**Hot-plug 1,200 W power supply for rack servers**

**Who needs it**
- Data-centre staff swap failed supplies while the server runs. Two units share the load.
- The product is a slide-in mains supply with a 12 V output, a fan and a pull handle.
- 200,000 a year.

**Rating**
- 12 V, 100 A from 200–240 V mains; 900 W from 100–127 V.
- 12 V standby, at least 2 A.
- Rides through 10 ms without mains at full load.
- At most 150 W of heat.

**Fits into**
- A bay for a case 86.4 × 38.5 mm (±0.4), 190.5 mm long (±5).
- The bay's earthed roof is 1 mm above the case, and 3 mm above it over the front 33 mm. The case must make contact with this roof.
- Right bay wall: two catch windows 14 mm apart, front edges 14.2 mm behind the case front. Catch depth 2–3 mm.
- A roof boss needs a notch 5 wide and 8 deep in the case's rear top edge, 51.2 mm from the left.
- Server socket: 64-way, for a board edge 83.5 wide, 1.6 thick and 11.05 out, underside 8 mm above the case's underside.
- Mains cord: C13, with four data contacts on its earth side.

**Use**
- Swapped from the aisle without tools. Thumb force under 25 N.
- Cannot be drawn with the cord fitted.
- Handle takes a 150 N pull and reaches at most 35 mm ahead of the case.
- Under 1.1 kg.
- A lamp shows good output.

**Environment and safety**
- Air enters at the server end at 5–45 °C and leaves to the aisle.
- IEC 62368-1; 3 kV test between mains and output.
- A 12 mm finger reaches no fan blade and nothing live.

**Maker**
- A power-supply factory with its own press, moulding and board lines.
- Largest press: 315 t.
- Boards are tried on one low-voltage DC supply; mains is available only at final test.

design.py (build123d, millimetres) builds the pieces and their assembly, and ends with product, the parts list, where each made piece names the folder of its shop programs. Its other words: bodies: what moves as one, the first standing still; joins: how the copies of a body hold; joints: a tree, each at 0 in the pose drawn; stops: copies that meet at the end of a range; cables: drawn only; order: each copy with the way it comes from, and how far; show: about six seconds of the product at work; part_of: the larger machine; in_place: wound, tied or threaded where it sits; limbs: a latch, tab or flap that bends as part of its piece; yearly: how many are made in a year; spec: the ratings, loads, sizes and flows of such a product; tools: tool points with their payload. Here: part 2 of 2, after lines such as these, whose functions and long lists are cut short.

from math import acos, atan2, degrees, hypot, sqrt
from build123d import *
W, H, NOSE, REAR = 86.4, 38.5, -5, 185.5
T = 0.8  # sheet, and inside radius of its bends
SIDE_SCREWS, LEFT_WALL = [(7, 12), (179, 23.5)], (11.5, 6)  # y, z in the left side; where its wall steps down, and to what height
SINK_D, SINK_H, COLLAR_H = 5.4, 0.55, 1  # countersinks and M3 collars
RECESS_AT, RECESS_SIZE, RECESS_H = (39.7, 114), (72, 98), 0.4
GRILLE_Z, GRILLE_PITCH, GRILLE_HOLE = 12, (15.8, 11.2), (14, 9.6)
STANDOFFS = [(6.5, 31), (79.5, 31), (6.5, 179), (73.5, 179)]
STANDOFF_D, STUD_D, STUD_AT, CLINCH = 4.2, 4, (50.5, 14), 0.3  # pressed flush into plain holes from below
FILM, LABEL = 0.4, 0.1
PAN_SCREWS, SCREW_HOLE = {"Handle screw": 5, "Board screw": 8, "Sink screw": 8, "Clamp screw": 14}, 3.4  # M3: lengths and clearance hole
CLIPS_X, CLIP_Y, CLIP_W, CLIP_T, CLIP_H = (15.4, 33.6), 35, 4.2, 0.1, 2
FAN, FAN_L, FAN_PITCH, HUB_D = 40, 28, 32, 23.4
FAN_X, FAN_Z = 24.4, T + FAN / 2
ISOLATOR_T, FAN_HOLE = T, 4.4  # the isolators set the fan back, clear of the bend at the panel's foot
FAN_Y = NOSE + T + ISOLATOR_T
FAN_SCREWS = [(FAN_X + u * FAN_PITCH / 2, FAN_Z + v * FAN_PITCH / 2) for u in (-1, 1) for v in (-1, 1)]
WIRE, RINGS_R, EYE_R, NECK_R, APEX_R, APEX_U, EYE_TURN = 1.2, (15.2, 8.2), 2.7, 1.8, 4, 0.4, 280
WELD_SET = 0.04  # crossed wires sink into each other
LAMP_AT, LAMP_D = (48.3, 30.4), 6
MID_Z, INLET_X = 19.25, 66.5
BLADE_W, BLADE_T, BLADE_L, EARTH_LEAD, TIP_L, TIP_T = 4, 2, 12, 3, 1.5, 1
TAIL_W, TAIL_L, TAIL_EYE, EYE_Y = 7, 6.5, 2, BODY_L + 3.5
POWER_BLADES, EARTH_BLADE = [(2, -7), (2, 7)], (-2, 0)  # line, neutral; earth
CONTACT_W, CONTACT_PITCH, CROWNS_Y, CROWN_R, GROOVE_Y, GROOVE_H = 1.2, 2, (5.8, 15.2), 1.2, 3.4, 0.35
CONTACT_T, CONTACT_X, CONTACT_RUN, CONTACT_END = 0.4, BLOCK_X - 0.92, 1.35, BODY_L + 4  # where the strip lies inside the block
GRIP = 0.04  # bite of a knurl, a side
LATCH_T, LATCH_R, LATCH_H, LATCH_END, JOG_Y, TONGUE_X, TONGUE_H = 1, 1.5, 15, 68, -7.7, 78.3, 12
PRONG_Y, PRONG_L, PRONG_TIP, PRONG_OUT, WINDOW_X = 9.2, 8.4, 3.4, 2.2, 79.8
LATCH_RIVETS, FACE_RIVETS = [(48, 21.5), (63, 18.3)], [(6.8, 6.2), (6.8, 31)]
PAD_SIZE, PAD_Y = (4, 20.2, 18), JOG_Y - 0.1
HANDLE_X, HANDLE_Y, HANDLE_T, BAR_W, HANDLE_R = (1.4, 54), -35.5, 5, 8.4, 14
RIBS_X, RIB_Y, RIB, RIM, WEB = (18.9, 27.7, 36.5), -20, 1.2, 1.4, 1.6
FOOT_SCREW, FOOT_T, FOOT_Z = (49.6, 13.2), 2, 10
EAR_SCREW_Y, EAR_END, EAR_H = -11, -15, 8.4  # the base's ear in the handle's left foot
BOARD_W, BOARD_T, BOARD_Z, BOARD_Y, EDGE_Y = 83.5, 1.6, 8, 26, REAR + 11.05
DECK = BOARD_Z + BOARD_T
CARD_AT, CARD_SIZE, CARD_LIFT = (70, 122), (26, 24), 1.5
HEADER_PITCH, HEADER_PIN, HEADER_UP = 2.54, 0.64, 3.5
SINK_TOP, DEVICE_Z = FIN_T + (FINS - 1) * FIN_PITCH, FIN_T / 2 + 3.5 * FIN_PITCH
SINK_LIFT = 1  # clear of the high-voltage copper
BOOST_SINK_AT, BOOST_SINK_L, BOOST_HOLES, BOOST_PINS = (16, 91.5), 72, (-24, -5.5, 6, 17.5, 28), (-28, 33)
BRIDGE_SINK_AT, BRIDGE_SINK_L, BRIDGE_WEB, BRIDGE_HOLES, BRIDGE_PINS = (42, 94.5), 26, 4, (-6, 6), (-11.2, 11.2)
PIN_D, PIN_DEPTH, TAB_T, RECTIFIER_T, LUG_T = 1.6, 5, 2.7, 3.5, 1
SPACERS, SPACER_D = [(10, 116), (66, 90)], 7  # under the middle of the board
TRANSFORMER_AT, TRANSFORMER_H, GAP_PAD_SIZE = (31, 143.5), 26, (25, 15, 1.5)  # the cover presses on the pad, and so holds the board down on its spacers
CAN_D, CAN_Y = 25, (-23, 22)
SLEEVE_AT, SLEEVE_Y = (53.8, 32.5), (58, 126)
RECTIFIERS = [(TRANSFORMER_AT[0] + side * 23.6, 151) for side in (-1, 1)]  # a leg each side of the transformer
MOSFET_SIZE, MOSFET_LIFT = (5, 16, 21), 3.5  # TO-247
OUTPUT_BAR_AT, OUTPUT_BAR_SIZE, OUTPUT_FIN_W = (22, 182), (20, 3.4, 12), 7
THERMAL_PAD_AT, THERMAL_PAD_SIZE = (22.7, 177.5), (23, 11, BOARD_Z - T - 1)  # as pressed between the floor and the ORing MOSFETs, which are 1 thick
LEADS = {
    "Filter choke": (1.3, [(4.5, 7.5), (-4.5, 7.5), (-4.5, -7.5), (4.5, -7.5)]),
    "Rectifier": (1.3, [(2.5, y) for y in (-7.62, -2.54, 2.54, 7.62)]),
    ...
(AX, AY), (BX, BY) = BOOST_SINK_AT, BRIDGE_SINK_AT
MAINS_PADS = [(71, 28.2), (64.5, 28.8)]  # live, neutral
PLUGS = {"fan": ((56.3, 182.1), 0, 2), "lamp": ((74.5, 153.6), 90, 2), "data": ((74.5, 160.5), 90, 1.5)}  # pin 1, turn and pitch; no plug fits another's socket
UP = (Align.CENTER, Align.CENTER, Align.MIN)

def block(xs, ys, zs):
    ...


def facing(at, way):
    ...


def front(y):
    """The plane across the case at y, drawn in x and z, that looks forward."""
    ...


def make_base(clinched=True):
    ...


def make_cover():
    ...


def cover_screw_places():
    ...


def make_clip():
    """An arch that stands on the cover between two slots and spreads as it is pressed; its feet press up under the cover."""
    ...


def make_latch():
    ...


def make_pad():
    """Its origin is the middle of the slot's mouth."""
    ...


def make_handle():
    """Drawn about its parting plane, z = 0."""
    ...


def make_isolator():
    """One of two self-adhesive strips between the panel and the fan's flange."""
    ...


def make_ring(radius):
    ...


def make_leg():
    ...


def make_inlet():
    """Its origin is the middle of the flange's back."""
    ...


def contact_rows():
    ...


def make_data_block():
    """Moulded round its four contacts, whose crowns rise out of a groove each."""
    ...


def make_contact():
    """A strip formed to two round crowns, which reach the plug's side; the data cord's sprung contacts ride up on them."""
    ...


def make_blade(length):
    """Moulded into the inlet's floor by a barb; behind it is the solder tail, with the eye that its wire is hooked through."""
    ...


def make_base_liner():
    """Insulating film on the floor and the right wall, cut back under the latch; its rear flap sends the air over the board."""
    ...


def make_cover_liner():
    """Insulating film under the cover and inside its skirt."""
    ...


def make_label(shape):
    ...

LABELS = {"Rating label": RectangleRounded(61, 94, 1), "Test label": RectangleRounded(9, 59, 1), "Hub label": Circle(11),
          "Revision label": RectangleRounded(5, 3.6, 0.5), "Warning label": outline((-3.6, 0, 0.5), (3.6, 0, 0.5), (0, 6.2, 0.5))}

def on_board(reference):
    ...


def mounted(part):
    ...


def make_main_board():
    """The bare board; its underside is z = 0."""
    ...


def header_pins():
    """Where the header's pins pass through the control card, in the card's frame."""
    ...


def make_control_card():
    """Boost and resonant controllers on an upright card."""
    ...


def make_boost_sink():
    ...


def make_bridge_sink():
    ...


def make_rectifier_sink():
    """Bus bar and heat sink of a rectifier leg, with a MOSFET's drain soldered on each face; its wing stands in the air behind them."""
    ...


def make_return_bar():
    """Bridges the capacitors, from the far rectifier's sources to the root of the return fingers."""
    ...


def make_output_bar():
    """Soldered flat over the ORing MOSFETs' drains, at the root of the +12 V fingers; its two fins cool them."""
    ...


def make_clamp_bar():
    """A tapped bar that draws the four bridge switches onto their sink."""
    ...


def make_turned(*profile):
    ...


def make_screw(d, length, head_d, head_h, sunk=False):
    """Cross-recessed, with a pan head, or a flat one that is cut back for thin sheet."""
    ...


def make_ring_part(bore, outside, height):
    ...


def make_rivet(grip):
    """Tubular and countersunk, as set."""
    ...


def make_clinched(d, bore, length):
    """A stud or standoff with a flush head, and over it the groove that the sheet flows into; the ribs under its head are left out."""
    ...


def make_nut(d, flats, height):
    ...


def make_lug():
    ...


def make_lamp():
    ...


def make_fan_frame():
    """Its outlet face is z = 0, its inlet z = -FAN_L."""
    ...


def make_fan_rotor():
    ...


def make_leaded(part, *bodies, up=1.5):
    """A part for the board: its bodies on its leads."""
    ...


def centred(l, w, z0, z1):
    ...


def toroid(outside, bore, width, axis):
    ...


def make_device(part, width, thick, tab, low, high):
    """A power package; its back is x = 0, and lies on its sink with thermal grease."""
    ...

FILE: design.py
def make_transformer(part, length, width, depth, high):
    """A ferrite core round a taped winding, on a bobbin."""
    with BuildPart() as p:
        add(centred(length, depth, 1.5, high))
        add(centred(length - 7, width, 4.5, high - 3), mode=Mode.SUBTRACT)
        with Locations((0, 0, 1.5)):
            Cylinder(min(length - 7.5, width - 2) / 2, high - 4.5, align=UP)
        add(centred(length, width, 0, 1.5))
    return make_leaded(part, p.part)


def make_can():
    r, (start, end) = CAN_D / 2, CAN_Y
    return facing((0, 0, r), (0, 1, 0)) * make_turned((0, start), (r, start, 1), (r, end, 1), (0, end))

def make_bulk_capacitor():
    r = CAN_D / 2
    return make_leaded("Bulk capacitor", make_can(), *[block((x - 0.5, x + 0.5), (y - 0.5, CAN_Y[0] + 1), (r - 0.5, r + 0.5)) for x, y in LEADS["Bulk capacitor"][1]], up=r)


def make_bead():
    """Silicone between the capacitor's can and the board."""
    return block((3, 8), (CAN_Y[0] + 5, CAN_Y[1] - 5), (0, 3)) - make_can()


def make_header_pin(row):
    """An angled pin of the header's first or second row."""
    y, z = LEADS["Card header"][1][row][1], CARD_LIFT + header_pins()[row][1]
    with BuildPart() as p:
        with BuildLine(Plane.YZ):
            FilletPolyline((y, -BOARD_T - 1.2), (y, z), (BOARD_T + 1.2, z), radius=HEADER_PIN)
        with BuildSketch(Plane((0, y, -BOARD_T - 1.2))):
            Rectangle(HEADER_PIN, HEADER_PIN)
        sweep()
    return p.part


def header_columns():
    return [Pos(X=x) for x, _ in LEADS["Card header"][1][::2]]


def make_header():
    with BuildPart() as p:
        add(block((-3 * HEADER_PITCH, 3 * HEADER_PITCH), (-5.8, 0), (0, 2)))
        with Locations(*LEADS["Card header"][1]):
            Box(HEADER_PIN, HEADER_PIN, 2, align=UP, mode=Mode.SUBTRACT)
    return p.part


if __name__ == "__main__":
    inlet, fan = Pos(INLET_X, 0, MID_Z), Location(Plane((FAN_X, FAN_Y, FAN_Z), x_dir=(1, 0, 0), z_dir=(0, -1, 0)))
    guard = fan * Pos(Z=ISOLATOR_T + T + WIRE / 2)
    lamp = facing((LAMP_AT[0], NOSE, LAMP_AT[1]), (0, -1, 0))
    clip, leg, contact, power_blade = make_clip(), make_leg(), make_contact(), make_blade(BLADE_L)
    cover_screw, fan_screw = make_screw(3, 4, SINK_D, SINK_H, sunk=True), make_screw(4, 12, 7, 2.9)
    handle_screw, board_screw, sink_screw, clamp_screw = (make_screw(3, length, 5.6, 2.4) for length in PAN_SCREWS.values())
    washer, standoff = make_ring_part(4.3, 8, WIRE), make_clinched(STANDOFF_D, 3, BOARD_Z)
    face_rivet, latch_rivet = make_rivet(2 * T), make_rivet(T + LATCH_T)
    filter_choke = make_leaded("Filter choke", toroid(25, 9, 13, (1, 0, 0)), centred(13, 19, 0, 1.5))
    boost_switch, bridge_switch, boost_diode = (make_device(part, 10.2, 4.7, TAB_T, 3.3, 19.2) for part in ("Boost switch", "Bridge switch", "Boost diode"))
    gate_transformer = make_leaded("Gate transformer", toroid(13, 4, 6, (1, 0, 0)), centred(6.5, 19.5, 0, 1.5))
    short_pin, long_pin = make_header_pin(0), make_header_pin(1)
    sink_pin = make_leaded("Sink pin", make_ring_part(0, PIN_D + 1, SINK_LIFT), make_ring_part(0, PIN_D + 2 * GRIP, SINK_LIFT + PIN_DEPTH - 1))
    isolator, bead, rectifier_sink = make_isolator(), make_bead(), make_rectifier_sink()
    rectifier_mosfet = make_leaded("Rectifier MOSFET", Pos(MOSFET_SIZE[0] / 2, 0, MOSFET_LIFT) * Box(*MOSFET_SIZE, align=UP), up=MOSFET_LIFT)
    spacer, sink_z = make_ring_part(0, SPACER_D, BOARD_Z - T - FILM), DECK + SINK_LIFT
    assembly = Compound(children=[
        Location() * make_base(),  # Base-1
        Location() * make_cover(),  # Cover-1
        *[Pos(x, CLIP_Y, H) * clip for x in CLIPS_X],  # Top clip
        *[place * cover_screw for place in cover_screw_places()],  # Cover screw
        *[facing((W, y, z), (1, 0, 0)) * face_rivet for y, z in FACE_RIVETS],  # Face rivet
        Pos(Z=MID_Z) * make_latch(),  # Latch spring-1
        *[facing((W, y, z), (1, 0, 0)) * latch_rivet for y, z in LATCH_RIVETS],  # Latch rivet
        Pos(TONGUE_X, PAD_Y, MID_Z) * make_pad(),  # Thumb pad-1
        Pos(Z=MID_Z) * make_handle(),  # Handle-1
        facing((FOOT_SCREW[0], NOSE - FOOT_T, FOOT_SCREW[1]), (0, -1, 0)) * handle_screw,  # Handle screw-1
        facing((T, EAR_SCREW_Y, MID_Z), (-1, 0, 0)) * make_screw(2.5, 7, 3 + 2 * SINK_H, 0.75, sunk=True),  # Ear screw-1
        fan * make_fan_frame(),  # Fan frame-1
        fan * make_fan_rotor(),  # Fan rotor-1
        *[fan * Rot(Z=turn) * isolator for turn in (0, 180)],  # Fan isolator
        *[facing((x, NOSE, z), (0, -1, 0)) * washer for x, z in FAN_SCREWS],  # Fan washer
        guard * Pos(Z=WELD_SET) * make_ring(RINGS_R[0]),  # Outer ring-1
        guard * Pos(Z=WELD_SET) * make_ring(RINGS_R[1]),  # Inner ring-1
        *[guard * Pos(Z=WIRE) * Rot(Z=turn) * leg for turn in (0, 180)],  # Guard leg
        *[facing((x, NOSE - 2 * WIRE, z), (0, -1, 0)) * fan_screw for x, z in FAN_SCREWS],  # Fan screw
        lamp * make_turned((2.5, 1), (3.6, 1), (4, 0), (LAMP_D / 2, 0), (LAMP_D / 2, -T), (3.3, -T), (2.9, -4), (2.5, -4)),  # Lamp holder-1
        lamp * Pos(Z=-5) * make_lamp(),  # Lamp-1
        inlet * make_inlet(),  # Inlet body-1

        *[inlet * Pos(x, 0, z) * power_blade for x, z in POWER_BLADES],  # Power blade
        inlet * Pos(EARTH_BLADE[0], 0, EARTH_BLADE[1]) * make_blade(BLADE_L + EARTH_LEAD),  # Earth blade-1
        inlet * make_data_block(),  # Data block-1
        *[inlet * row * contact for row in contact_rows()],  # Data contact
        Pos(*STUD_AT) * make_clinched(STUD_D, 0, 8),  # Earth stud-1
        Pos(*STUD_AT, T) * make_ring_part(4.3, 8, 0.5),  # Toothed washer-1
        Pos(*STUD_AT, T + 0.5) * make_lug(),  # Earth lug-1
        Pos(*STUD_AT, T + 1.3) * make_nut(4, 7, 3.2),  # Earth nut-1
        *[Pos(x, y) * standoff for x, y in STANDOFFS],  # Standoff
        Location() * make_base_liner(),  # Base liner-1
        Pos(*THERMAL_PAD_AT, T) * Box(*THERMAL_PAD_SIZE, align=UP),  # Thermal pad-1
        Location() * make_cover_liner(),  # Cover liner-1
        Pos(Z=BOARD_Z) * make_main_board(),  # Main board-1
        *[Pos(x, y, DECK) * board_screw for x, y in STANDOFFS],  # Board screw
        *[Pos(x, y, T + FILM) * spacer for x, y in SPACERS],  # Board spacer
        Pos(CARD_AT[0], CARD_AT[1] + BOARD_T, DECK + CARD_LIFT) * Rot(X=90) * make_control_card(),  # Control card-1
        on_board("J3") * make_header(),  # Card header-1
        *[on_board("J3") * column * short_pin for column in header_columns()],  # Short header pin
        *[on_board("J3") * column * long_pin for column in header_columns()],  # Long header pin
        Pos(AX, AY, sink_z) * make_boost_sink(),  # Boost sink-1
        Pos(BX, BY, sink_z) * make_bridge_sink(),  # Bridge sink-1
        *[place * sink_pin for place in mounted("Sink pin")],  # Sink pin
        *[Pos(x, y, DECK) * rectifier_sink for x, y in RECTIFIERS],  # Rectifier sink
        *[place * rectifier_mosfet for place in mounted("Rectifier MOSFET")],  # Rectifier MOSFET
        Pos(Z=DECK) * make_return_bar(),  # Return bar-1
        Pos(*OUTPUT_BAR_AT, DECK) * make_output_bar(),  # Output bar-1
        on_board("D1") * make_device("Rectifier", 22, RECTIFIER_T, RECTIFIER_T, 1.5, 20),  # Rectifier-1
        *[place * boost_switch for place in mounted("Boost switch")],  # Boost switch
        on_board("D2") * boost_diode,  # Boost diode-1
        on_board("RT3") * make_device("Sink sensor", 6, 3, LUG_T, 5, 19),  # Sink sensor-1
        *[place * bridge_switch for place in mounted("Bridge switch")],  # Bridge switch
        *[facing((AX + t, AY + y, sink_z + DEVICE_Z), (1, 0, 0)) * sink_screw for y, t in zip(BOOST_HOLES, (RECTIFIER_T, TAB_T, TAB_T, TAB_T, LUG_T))],  # Sink screw
        *[facing((BX + BRIDGE_WEB / 2 + TAB_T, BY + y, sink_z + DEVICE_Z), (1, 0, 0)) * clamp_screw for y in BRIDGE_HOLES],  # Clamp screw
        Pos(BX - BRIDGE_WEB / 2 - TAB_T, BY, sink_z + DEVICE_Z) * Rot(Y=-90) * make_clamp_bar(),  # Clamp bar-1
        *[place * filter_choke for place in mounted("Filter choke")],  # Filter choke
        on_board("L3") * make_leaded("Boost choke", toroid(25.6, 7, 24, (0, 1, 0)), centred(18, 22, 0, 1.5)),  # Boost choke-1
        on_board("C1") * make_bulk_capacitor(),  # Bulk capacitor-1
        *[on_board("C1") * Rot(Z=turn) * bead for turn in (0, 180)],  # Silicone bead
        *[place * gate_transformer for place in mounted("Gate transformer")],  # Gate transformer
        on_board("L4") * make_leaded("Resonant choke", toroid(18, 6, 9, (0, 1, 0)), centred(14, 9, 0, 1.5)),  # Resonant choke-1
        on_board("T1") * make_transformer("Main transformer", 35.1, 31, 26, TRANSFORMER_H),  # Main transformer-1
        on_board("T1") * Pos(Z=TRANSFORMER_H) * Box(*GAP_PAD_SIZE, align=UP),  # Gap pad-1
        on_board("T2") * make_transformer("Standby transformer", 22, 23, 14, 18),  # Standby transformer-1
        Pos(34.5, RECESS_AT[1], H - RECESS_H) * make_label(LABELS["Rating label"]),  # Rating label-1
        Pos(70.3, 133, H - RECESS_H) * make_label(LABELS["Test label"]),  # Test label-1
        fan * make_label(LABELS["Hub label"]),  # Hub label-1
        Location(front(NOSE)) * Pos(49, 23.8) * make_label(LABELS["Revision label"]),  # Revision label-1
        Location(front(NOSE)) * Pos(48.4, 2.5) * make_label(LABELS["Warning label"]),  # Warning label-1
    ])


def made(material, finish, **more):
    return {"material": material, "finish": finish, **more}


def bought(name, finish, material, grams, **more):
    return {"bought": name, "finish": finish, "material": material, "grams": grams, **more}


def thread(d, pitch, start, end, male=True):
    return [{"male": male, "d": d, "pitch": pitch, "from": [0, 0, start], "to": [0, 0, end]}]


def copies(piece, count):
    return [f"{piece}-{k + 1}" for k in range(count)]

def put(names, way, travel=40):
    return {"put": names, "from": way, "travel": travel}


def lead(d, colour, *points):
    """A wire through points on the frame; it leaves and arrives along its first and last stretch."""
    ways = [Vector(b) - Vector(a) for a, b in zip(points[:1] + points[:-1], points[1:] + points[-1:])]
    return {"d": d, "finish": f"{colour} plastic", "through": [["frame", list(p), list(way.normalized())] for p, way in zip(points, ways)]}


def signal_lead(colour, place, plug, pin, *start):
    """One of the ten low-voltage leads, with reinforced insulation: from its start through its place in the sleeve to its pin.
    Its plug is left out."""
    x, _, z = Vector(SLEEVE_AT[0], 0, SLEEVE_AT[1]) + (Vector(1.7, 0, 0).rotate(Axis.Y, 45 * place) if place < 8 else Vector(0, 0, 1.1 * (place - 8.5)))
    (first, last), (at, turn, pitch) = SLEEVE_Y, PLUGS[plug]
    px, py, _ = Vector(at) + Vector(pitch * pin, 0).rotate(Axis.Z, turn)
    return lead(1.1, colour, *start, *[(x, y, z) for y in (first - 2, first + 2, last - 2, last + 4)], (x + 15, 144, z), (max(px, x + 15), py - 4, z - 3), (px, py, 22), (px, py, DECK))


STEEL, ZINC = "galvanised steel DX51D", "zinc steel"
FAN_NAME, HEADER_NAME = "fan 40 x 28 12 V 12 W 30 CFM 750 Pa, four leads", "angled pin header 2 x 6, pitch 2.54"
MADE = {
    "Base": made(STEEL, ZINC, set=True), "Cover": made(STEEL, ZINC),
    "Top clip": made("phosphor bronze", "phosphor bronze", flexible=True),  # spring temper
    "Latch spring": made("stainless steel 420", "stainless steel"),  # hardened after forming
    "Thumb pad": made("PC-ABS V0", "#7d2434 plastic"), "Handle": made("PA6-GF30 V0", "black plastic"),
    "Outer ring": made("mild steel S235", "nickel"), "Inner ring": made("mild steel S235", "nickel"), "Guard leg": made("mild steel S235", "nickel"),
    "Inlet body": made("PA6-GF30 V0", "#2f74bd plastic"), "Data block": made("PA6-GF30 V0", "black plastic"),
    "Power blade": made("brass C260", "tin"), "Earth blade": made("brass C260", "tin"), "Data contact": made("brass C260", "gold"),
    "Base liner": made("PC V0", "black plastic", flexible=True), "Cover liner": made("PC V0", "black plastic", flexible=True),
    "Fan isolator": made("PC V0", "black plastic"),
    "Main board": made("FR4", "green plastic"), "Control card": made("FR4", "green plastic"),
    "Boost sink": made("aluminium 6063-T6", "aluminium"), "Bridge sink": made("aluminium 6063-T6", "aluminium"),
    "Rectifier sink": made("copper", "tin"), "Return bar": made("copper", "tin"), "Output bar": made("copper", "tin"), "Clamp bar": made("mild steel S235", ZINC),
    "Rating label": made("PET", "#a6dcc6 plastic"), "Test label": made("PET", "white plastic"), "Hub label": made("PET", "#a6dcc6 plastic"),
    "Revision label": made("PET", "white plastic"), "Warning label": made("PET", "#ecd670 plastic"),
}
BOUGHT = {
    "Cover screw": bought("undercut countersunk screw M3 x 4, cross recess, thread lock", ZINC, "steel", 0.3, threads=thread(3, 0.5, -SINK_H, -4)),
    "Ear screw": bought("countersunk thread-forming screw 2.5 x 7", ZINC, "steel", 0.3, threads=thread(2.5, -1.1, -0.8, -7)),
    **{name: {"bought": f"ISO7045 M3x{length}, thread lock"} for name, length in PAN_SCREWS.items()}, "Earth nut": {"bought": "ISO4032 M4"},
    "Fan screw": bought("thread-forming pan head screw for plastics 4 x 12", "nickel", "steel", 1.5, threads=thread(4, -1.8, 0, -12)),
    "Face rivet": bought("countersunk tubular rivet 2.5 x 3", "blackened steel", "steel", 0.05, set=True),
    "Latch rivet": bought("countersunk tubular rivet 2.5 x 3", "blackened steel", "steel", 0.05, set=True),
    "Standoff": bought("self-clinching standoff M3 x 8 for thin sheet", ZINC, "steel", 0.5, threads=thread(3, 0.5, BOARD_Z, 0, male=False)),
    "Earth stud": bought("self-clinching stud M4 x 8 for thin sheet", ZINC, "steel", 0.8, threads=thread(4, 0.7, 1.5, 8)),
    "Toothed washer": bought("toothed lock washer M4", ZINC, "steel", 0.2), "Earth lug": bought("ring lug M4, 1.5 mm2", "tin", "copper", 0.7),
    "Fan frame": bought(FAN_NAME, "black plastic", "PBT-GF30", 35), "Fan rotor": bought(FAN_NAME, "black plastic", "PBT-GF30", 15),
    "Fan washer": bought("nylon washer 4.3 x 8 x 1.2", "black plastic", "PA6", 0.1),
    "Lamp": {"bought": "LED 5", "finish": "#0f8a3c plastic"}, "Lamp holder": bought("snap-in holder for a 5 mm lamp", "black plastic", "PA6 V0", 0.1),
    "Card header": bought(HEADER_NAME, "black plastic", "PBT-GF30 V0", 0.3),
    "Short header pin": bought(HEADER_NAME, "tin", "brass", 0.03), "Long header pin": bought(HEADER_NAME, "tin", "brass", 0.04),
    "Sink pin": bought("knurled solder pin 1.6 x 8 with collar", "tin", "brass", 0.2),
    "Board spacer": bought("self-adhesive silicone bumper 7 x 7", "grey rubber", "silicone", 0.3),
    "Gap pad": bought("self-adhesive silicone gap pad 25 x 15 x 1.5", "#e0a0a0 rubber", "silicone", 1.2),
    "Thermal pad": bought("self-adhesive silicone thermal pad 23 x 11 x 7, 6 W/mK", "#e0a0a0 rubber", "silicone", 5),
    "Silicone bead": bought("neutral-cure silicone adhesive V0", "white rubber", "silicone", 0.3),
    "Rectifier": bought("bridge rectifier GBU 15 A 800 V, loss 10 W", "black plastic", "epoxy", 4),
    "Boost switch": bought("MOSFET 650 V 99 mOhm TO-220F, loss 4 W", "black plastic", "epoxy", 2),
    "Boost diode": bought("SiC diode 650 V 8 A TO-220 insulated, loss 5 W", "black plastic", "epoxy", 2),
    "Sink sensor": bought("PTC limit sensor on an insulated lug, 330 Ohm cold, 5 kOhm at 105 C", "black plastic", "epoxy", 0.5),
    "Bridge switch": bought("MOSFET 600 V 70 mOhm fast diode TO-220F, loss 1.4 W", "black plastic", "epoxy", 2),
    "Rectifier MOSFET": bought("MOSFET 40 V 1.4 mOhm TO-247 PLUS, tinned drain plate on its back, loss 3.2 W", "black plastic", "epoxy", 6),
    "Filter choke": bought("common-mode choke 2 x 2.4 mH 11 A, loss 1.5 W", "copper", "ferrite", 35),
    "Boost choke": bought("powder-core choke 280 uH 11 A, loss 5 W", "copper", "ferrite", 70),
    "Resonant choke": bought("litz choke 30 uH 4.5 A, loss 2 W", "copper", "ferrite", 14),
    "Bulk capacitor": bought("electrolytic capacitor 390 uF 450 V 105 C, 25 x 45", "#4a2a26 plastic", "aluminium", 36),
    "Gate transformer": bought("gate-drive transformer 1:1:1, secondaries in antiphase, loss 0.1 W", "#e2d24a plastic", "ferrite", 4),
    "Main transformer": bought("transformer on a low core PQ35/25, 32:1:1, 250 uH, litz and copper plates, 4 kV, loss 10 W", "#e2d24a plastic", "ferrite", 140),
    "Standby transformer": bought("flyback transformer PQ20, 700 uH, 12 V 3 A with 15 V bias, 4 kV, loss 1 W", "#e2d24a plastic", "ferrite", 22),
}
ON_SINKS = ["Rectifier-1", *copies("Boost switch", 2), "Boost diode-1", "Sink sensor-1", *copies("Bridge switch", 4)]
HEAVY = [*copies("Filter choke", 2), "Boost choke-1", "Resonant choke-1", "Bulk capacitor-1", *copies("Gate transformer", 2), "Main transformer-1", "Standby transformer-1"]
PINS, BLADES = copies("Sink pin", 4), [*copies("Power blade", 2), "Earth blade-1"]
MOSFETS, BUS_BARS = copies("Rectifier MOSFET", 4), [*copies("Rectifier sink", 2), "Return bar-1", "Output bar-1"]
BEADS, ISOLATORS = copies("Silicone bead", 2), copies("Fan isolator", 2)
HEADER_PINS = [*copies("Short header pin", 6), *copies("Long header pin", 6)]
ABOVE, BELOW, AHEAD, BEHIND, LEFT, RIGHT = [0, 0, 1], [0, 0, -1], [0, -1, 0], [0, 1, 0], [-1, 0, 0], [1, 0, 0]
LINE_EYE, NEUTRAL_EYE, EARTH_EYE = [(INLET_X + x, EYE_Y, MID_Z + z) for x, z in (*POWER_BLADES, EARTH_BLADE)]
LATCH_ROOT, FAN_LEADS_Y = LATCH_RIVETS[0][0] - 2, FAN_Y + 1
FAN_LEADS_WAY = [(FAN_X - FAN / 2 + x, FAN_Y + y) for x, y in ((1, 1), (-0.6, 2.5), (-0.6, 5), (-0.6, 14), (-0.6, FAN_L))]
WAY_UP, WAY_BACK = (GRILLE_Z - DECK) / 2, (EDGE_Y - REAR + T + BOARD_Y - LEFT_WALL[0]) / 2  # the board goes in midway between what stands round it
LATCH_SWING = degrees(atan2(W - T - LATCH_T - WINDOW_X, LATCH_ROOT))

product = {
    "name": "1200 W hot-plug server power supply",
    "yearly": 200000,
    "pieces": {**{name: {"folder": name.lower().replace(" ", "_"), **piece} for name, piece in MADE.items()}, **BOUGHT},
    "bodies": {"frame": ["Base-1"], "rotor": ["Fan rotor-1"]},
    "joins": [
        *[[name, "Base-1", "press"] for name in (*copies("Standoff", 4), "Earth stud-1")],
        *[[name, "Base-1", "stake"] for name in copies("Face rivet", 2)],
        *[[name, "Latch spring-1", "stake"] for name in copies("Latch rivet", 2)],
        ["Thumb pad-1", "Latch spring-1", "snap"], ["Lamp holder-1", "Base-1", "snap"],
        ["Lamp-1", "Lamp holder-1", "press"],  # the lamp's flange clicks into a groove of its holder
        *[[name, "Cover-1", "snap"] for name in copies("Top clip", 2)],
        *[[leg, ring, "weld"] for leg in copies("Guard leg", 2) for ring in ("Outer ring-1", "Inner ring-1")],  # resistance welds; each ring's own butt weld is not listed
        *[["Inlet body-1", name, "overmould"] for name in (*BLADES, "Data block-1")], *[["Data block-1", name, "overmould"] for name in copies("Data contact", 4)],
        *[[pin, sink, "press"] for pin, sink in zip(PINS, 2 * ["Boost sink-1"] + 2 * ["Bridge sink-1"])],
        *[[name, "Main board-1", "solder"] for name in (*PINS, *ON_SINKS, *MOSFETS, *BUS_BARS, *HEAVY, *HEADER_PINS)],
        *[[name, BUS_BARS[k // 2], "solder"] for k, name in enumerate(MOSFETS)],  # reflowed in a jig, before they go on the board
        *[[name, "Control card-1", "solder"] for name in HEADER_PINS],
        *[[name, "Main board-1", "glue"] for name in (*HEAVY[:4], *BEADS, *copies("Board spacer", 2))],  # the chokes in silicone; the bumpers stick
        *[[bead, "Bulk capacitor-1", "glue"] for bead in BEADS], *[[name, "Fan frame-1", "glue"] for name in ISOLATORS],
        *[[name, on, "glue"] for name, on in (("Base liner-1", "Base-1"), ("Cover liner-1", "Cover-1"), ("Rating label-1", "Cover-1"), ("Test label-1", "Cover-1"),
                                              ("Hub label-1", "Fan frame-1"), ("Revision label-1", "Base-1"), ("Warning label-1", "Base-1"),
                                              ("Gap pad-1", "Main transformer-1"), ("Thermal pad-1", "Base-1"))],  # self-adhesive
    ],
    "joints": [{"name": "fan", "type": "hinge", "on": "frame", "moves": "rotor", "at": [FAN_X, 0, FAN_Z], "axis": [0, 1, 0]}],
    # the strip bends along its length: 17 N draw the prongs flush, and at the stop they lie 0.7 inside the wall
    "limbs": [{"name": "latch", "of": "Latch spring-1", "box": [[70, -30, -10], [90, LATCH_ROOT, 10]], "at": [W - T - LATCH_T / 2, LATCH_ROOT, 0],
               "axis": [0, 0, -1], "range": [0, LATCH_SWING], "with": ["Thumb pad-1"]}],
    "stops": [{"joint": "latch", "at": LATCH_SWING, "between": ["latch", "Base-1"]}],
    "cables": [
        # the three mains leads are hooked through their eyes and soldered before the inlet drops into its seat
        lead(2.4, "brown", LINE_EYE, (*LINE_EYE[:2], MID_Z - 3), (INLET_X + 7, 21, MID_Z + 4), (INLET_X + 10, 27, MID_Z + 3), (*MAINS_PADS[0], MID_Z - 5), (*MAINS_PADS[0], DECK)),
        lead(2.4, "blue", NEUTRAL_EYE, (*NEUTRAL_EYE[:2], MID_Z + 11), (INLET_X, 26, MID_Z + 13), (*MAINS_PADS[1], MID_Z + 8), (*MAINS_PADS[1], DECK)),
        lead(2.4, "#7fb52a", EARTH_EYE, (*EARTH_EYE[:2], MID_Z + 3), (INLET_X - 6, 26.5, MID_Z + 4), (54, 25, 17), (51.5, 23.8, 8), (STUD_AT[0], STUD_AT[1] + 8, T + 3.5)),
        # the fan's leads lie along its frame, clear of the left wall
        *[signal_lead(colour, 3 + k, "fan", k, (FAN_X - 8.5, FAN_LEADS_Y, FAN_Z + 5.5 + k), *[(x, y, FAN_Z + 6.5 + 1.2 * k) for x, y in FAN_LEADS_WAY],
                      (9, 42, 31 + 1.2 * k), (20, 53, 31 + 1.2 * k), (47, 53, 31 + 1.2 * k))
          for k, colour in enumerate(("black", "red", "yellow", "#2f74bd"))],
        *[signal_lead(colour, 8 + k, "lamp", k, (LAMP_AT[0] + 2.5 * k - 1.25, 4, LAMP_AT[1]), (52, 20, 31 + 1.2 * k), (55, 34, 32 + 1.2 * k)) for k, colour in enumerate(("black", "red"))],
        *[signal_lead("grey", (2 - k) % 8, "data", k, (INLET_X + CONTACT_X, CONTACT_END, MID_Z + (k - 1.5) * CONTACT_PITCH), (56.6, 28, 27 + 1.2 * k), (56.6, 40, 30.5 + 1.2 * k))
          for k in range(4)],
        lead(5.6, "black", *[(SLEEVE_AT[0], y, SLEEVE_AT[1]) for y in SLEEVE_Y]),  # their sleeve, 4 kV, past the hot primary parts
    ],

    "order": [
        put(["Base-1"], ABOVE), put([*copies("Standoff", 4), "Earth stud-1"], BELOW), put(copies("Face rivet", 2), RIGHT),
        {"put": ["Latch spring-1"], "path": [[-3.2, 0, 0], [0, -80, 0]]}, put(copies("Latch rivet", 2), RIGHT), put(["Thumb pad-1"], AHEAD),
        {"put": ["Base liner-1"], "path": [[-0.8, 0, 0], [0, 0, 8], [-100, 0, 0]]}, put(["Thermal pad-1"], ABOVE),
        {"group": "boost", "steps": [put(["Boost sink-1"], ABOVE), put(PINS[:2], BELOW), put(ON_SINKS[:5], RIGHT), put(copies("Sink screw", 5), RIGHT)]},
        {"group": "bridge", "steps": [put(["Bridge sink-1"], ABOVE), put(PINS[2:], BELOW), put(ON_SINKS[5:7], LEFT), put(ON_SINKS[7:], RIGHT),
                                      put(["Clamp bar-1"], LEFT), put(copies("Clamp screw", 2), RIGHT)]},
        {"group": "control", "steps": [put(["Control card-1"], ABOVE), put(["Card header-1", *HEADER_PINS], AHEAD)]},
        *[{"group": f"leg {k}", "steps": [put([f"Rectifier sink-{k}"], ABOVE), put([MOSFETS[2 * k - 2]], LEFT), put([MOSFETS[2 * k - 1]], RIGHT)]} for k in (1, 2)],
        {"group": "power", "steps": [put(["Main board-1"], ABOVE), put(["Output bar-1"], ABOVE), put(["Return bar-1"], ABOVE), put(["@leg 1"], ABOVE), put(["@leg 2"], ABOVE),
                                     put(["@bridge"], ABOVE), put(["@control"], ABOVE), put(HEAVY, ABOVE), put(["@boost"], ABOVE),
                                     {"put": BEADS, "in_place": "poured"}, put(copies("Board spacer", 2), BELOW)]},
        {"put": ["@power"], "path": [[0, 0, WAY_UP], [0, -WAY_BACK, 0], [-9, 0, 0], [0, 0, 5], [-100, 0, 0]]}, put(copies("Board screw", 4), ABOVE), put(["Gap pad-1"], ABOVE),
        {"group": "data", "steps": [put(copies("Data contact", 4), LEFT), put(["Data block-1"], RIGHT)]},
        {"group": "inlet", "steps": [put(BLADES, ABOVE), put(["@data"], LEFT), put(["Inlet body-1"], AHEAD)]},
        put(["Toothed washer-1"], ABOVE), put(["Earth lug-1"], ABOVE), put(["Earth nut-1"], ABOVE), put(["@inlet"], ABOVE),
        put(["Lamp holder-1"], AHEAD), {"put": ["Lamp-1"], "path": [[0, 14, 0], [0, 0, 20]]},
        {"group": "fan", "steps": [put(["Fan frame-1", "Fan rotor-1"], ABOVE), put(["Hub label-1", *ISOLATORS], AHEAD)]}, put(["@fan"], ABOVE, 45),
        {"group": "guard", "steps": [put(["Outer ring-1", "Inner ring-1"], AHEAD), put(copies("Guard leg", 2), AHEAD)]},
        put(copies("Fan washer", 4), AHEAD), put(["@guard"], AHEAD), put(copies("Fan screw", 4), AHEAD),
        put(["Revision label-1", "Warning label-1"], AHEAD), put(["Handle-1"], AHEAD), put(["Handle screw-1"], AHEAD), put(["Ear screw-1"], LEFT),
        {"group": "lid", "steps": [put(["Cover-1"], ABOVE), put(copies("Top clip", 2), ABOVE), put(["Cover liner-1"], BELOW), put(["Rating label-1", "Test label-1"], ABOVE)]},
        put(["@lid"], ABOVE, 45), put(copies("Cover screw", 6)[:4], ABOVE), put(copies("Cover screw", 6)[4:], LEFT),
    ],
    "show": [{"move": {"latch": 4}, "seconds": 0.8}, {"move": {"latch": 0}, "seconds": 0.4}, {"light": True, "seconds": 0.6},
             {"move": {"fan": 2880}, "seconds": 4, "steady": True}],
    "part_of": "rack server",
    "spec": {
        "size": [W + PRONG_OUT, EDGE_Y - HANDLE_Y, T + FAN], "grams": 1000, "volts": 230, "watts": 1200,
        "mates": [["Inlet body-1", "C14"], ["Base-1", "fan 40 seat"], ["Fan frame-1", "fan 40"]],
        "swap": {"pull": AHEAD, "grip": "Handle-1", "release": "latch", "tools": False},
        "air": {"in": BEHIND, "watts": 120, "rise": 18},
        "amps": {"Power blade-1": 10.3, "Power blade-2": 10.3, **dict.fromkeys(BUS_BARS[:2], 78), "Return bar-1": 35, "Output bar-1": 15,
                 **dict.fromkeys(copies("Data contact", 4), 0.02)},
        "live": {**dict.fromkeys([*BLADES[:2], "Boost sink-1", "Bridge sink-1"], 230),
                 **dict.fromkeys(copies("Data contact", 4), 3.3), **dict.fromkeys(copies("Top clip", 2), 0)},
        "loads": [{"on": "Handle-1", "newtons": 150, "way": AHEAD, "at": [RIBS_X[1], HANDLE_Y + BAR_W, MID_Z]}],
    },
}
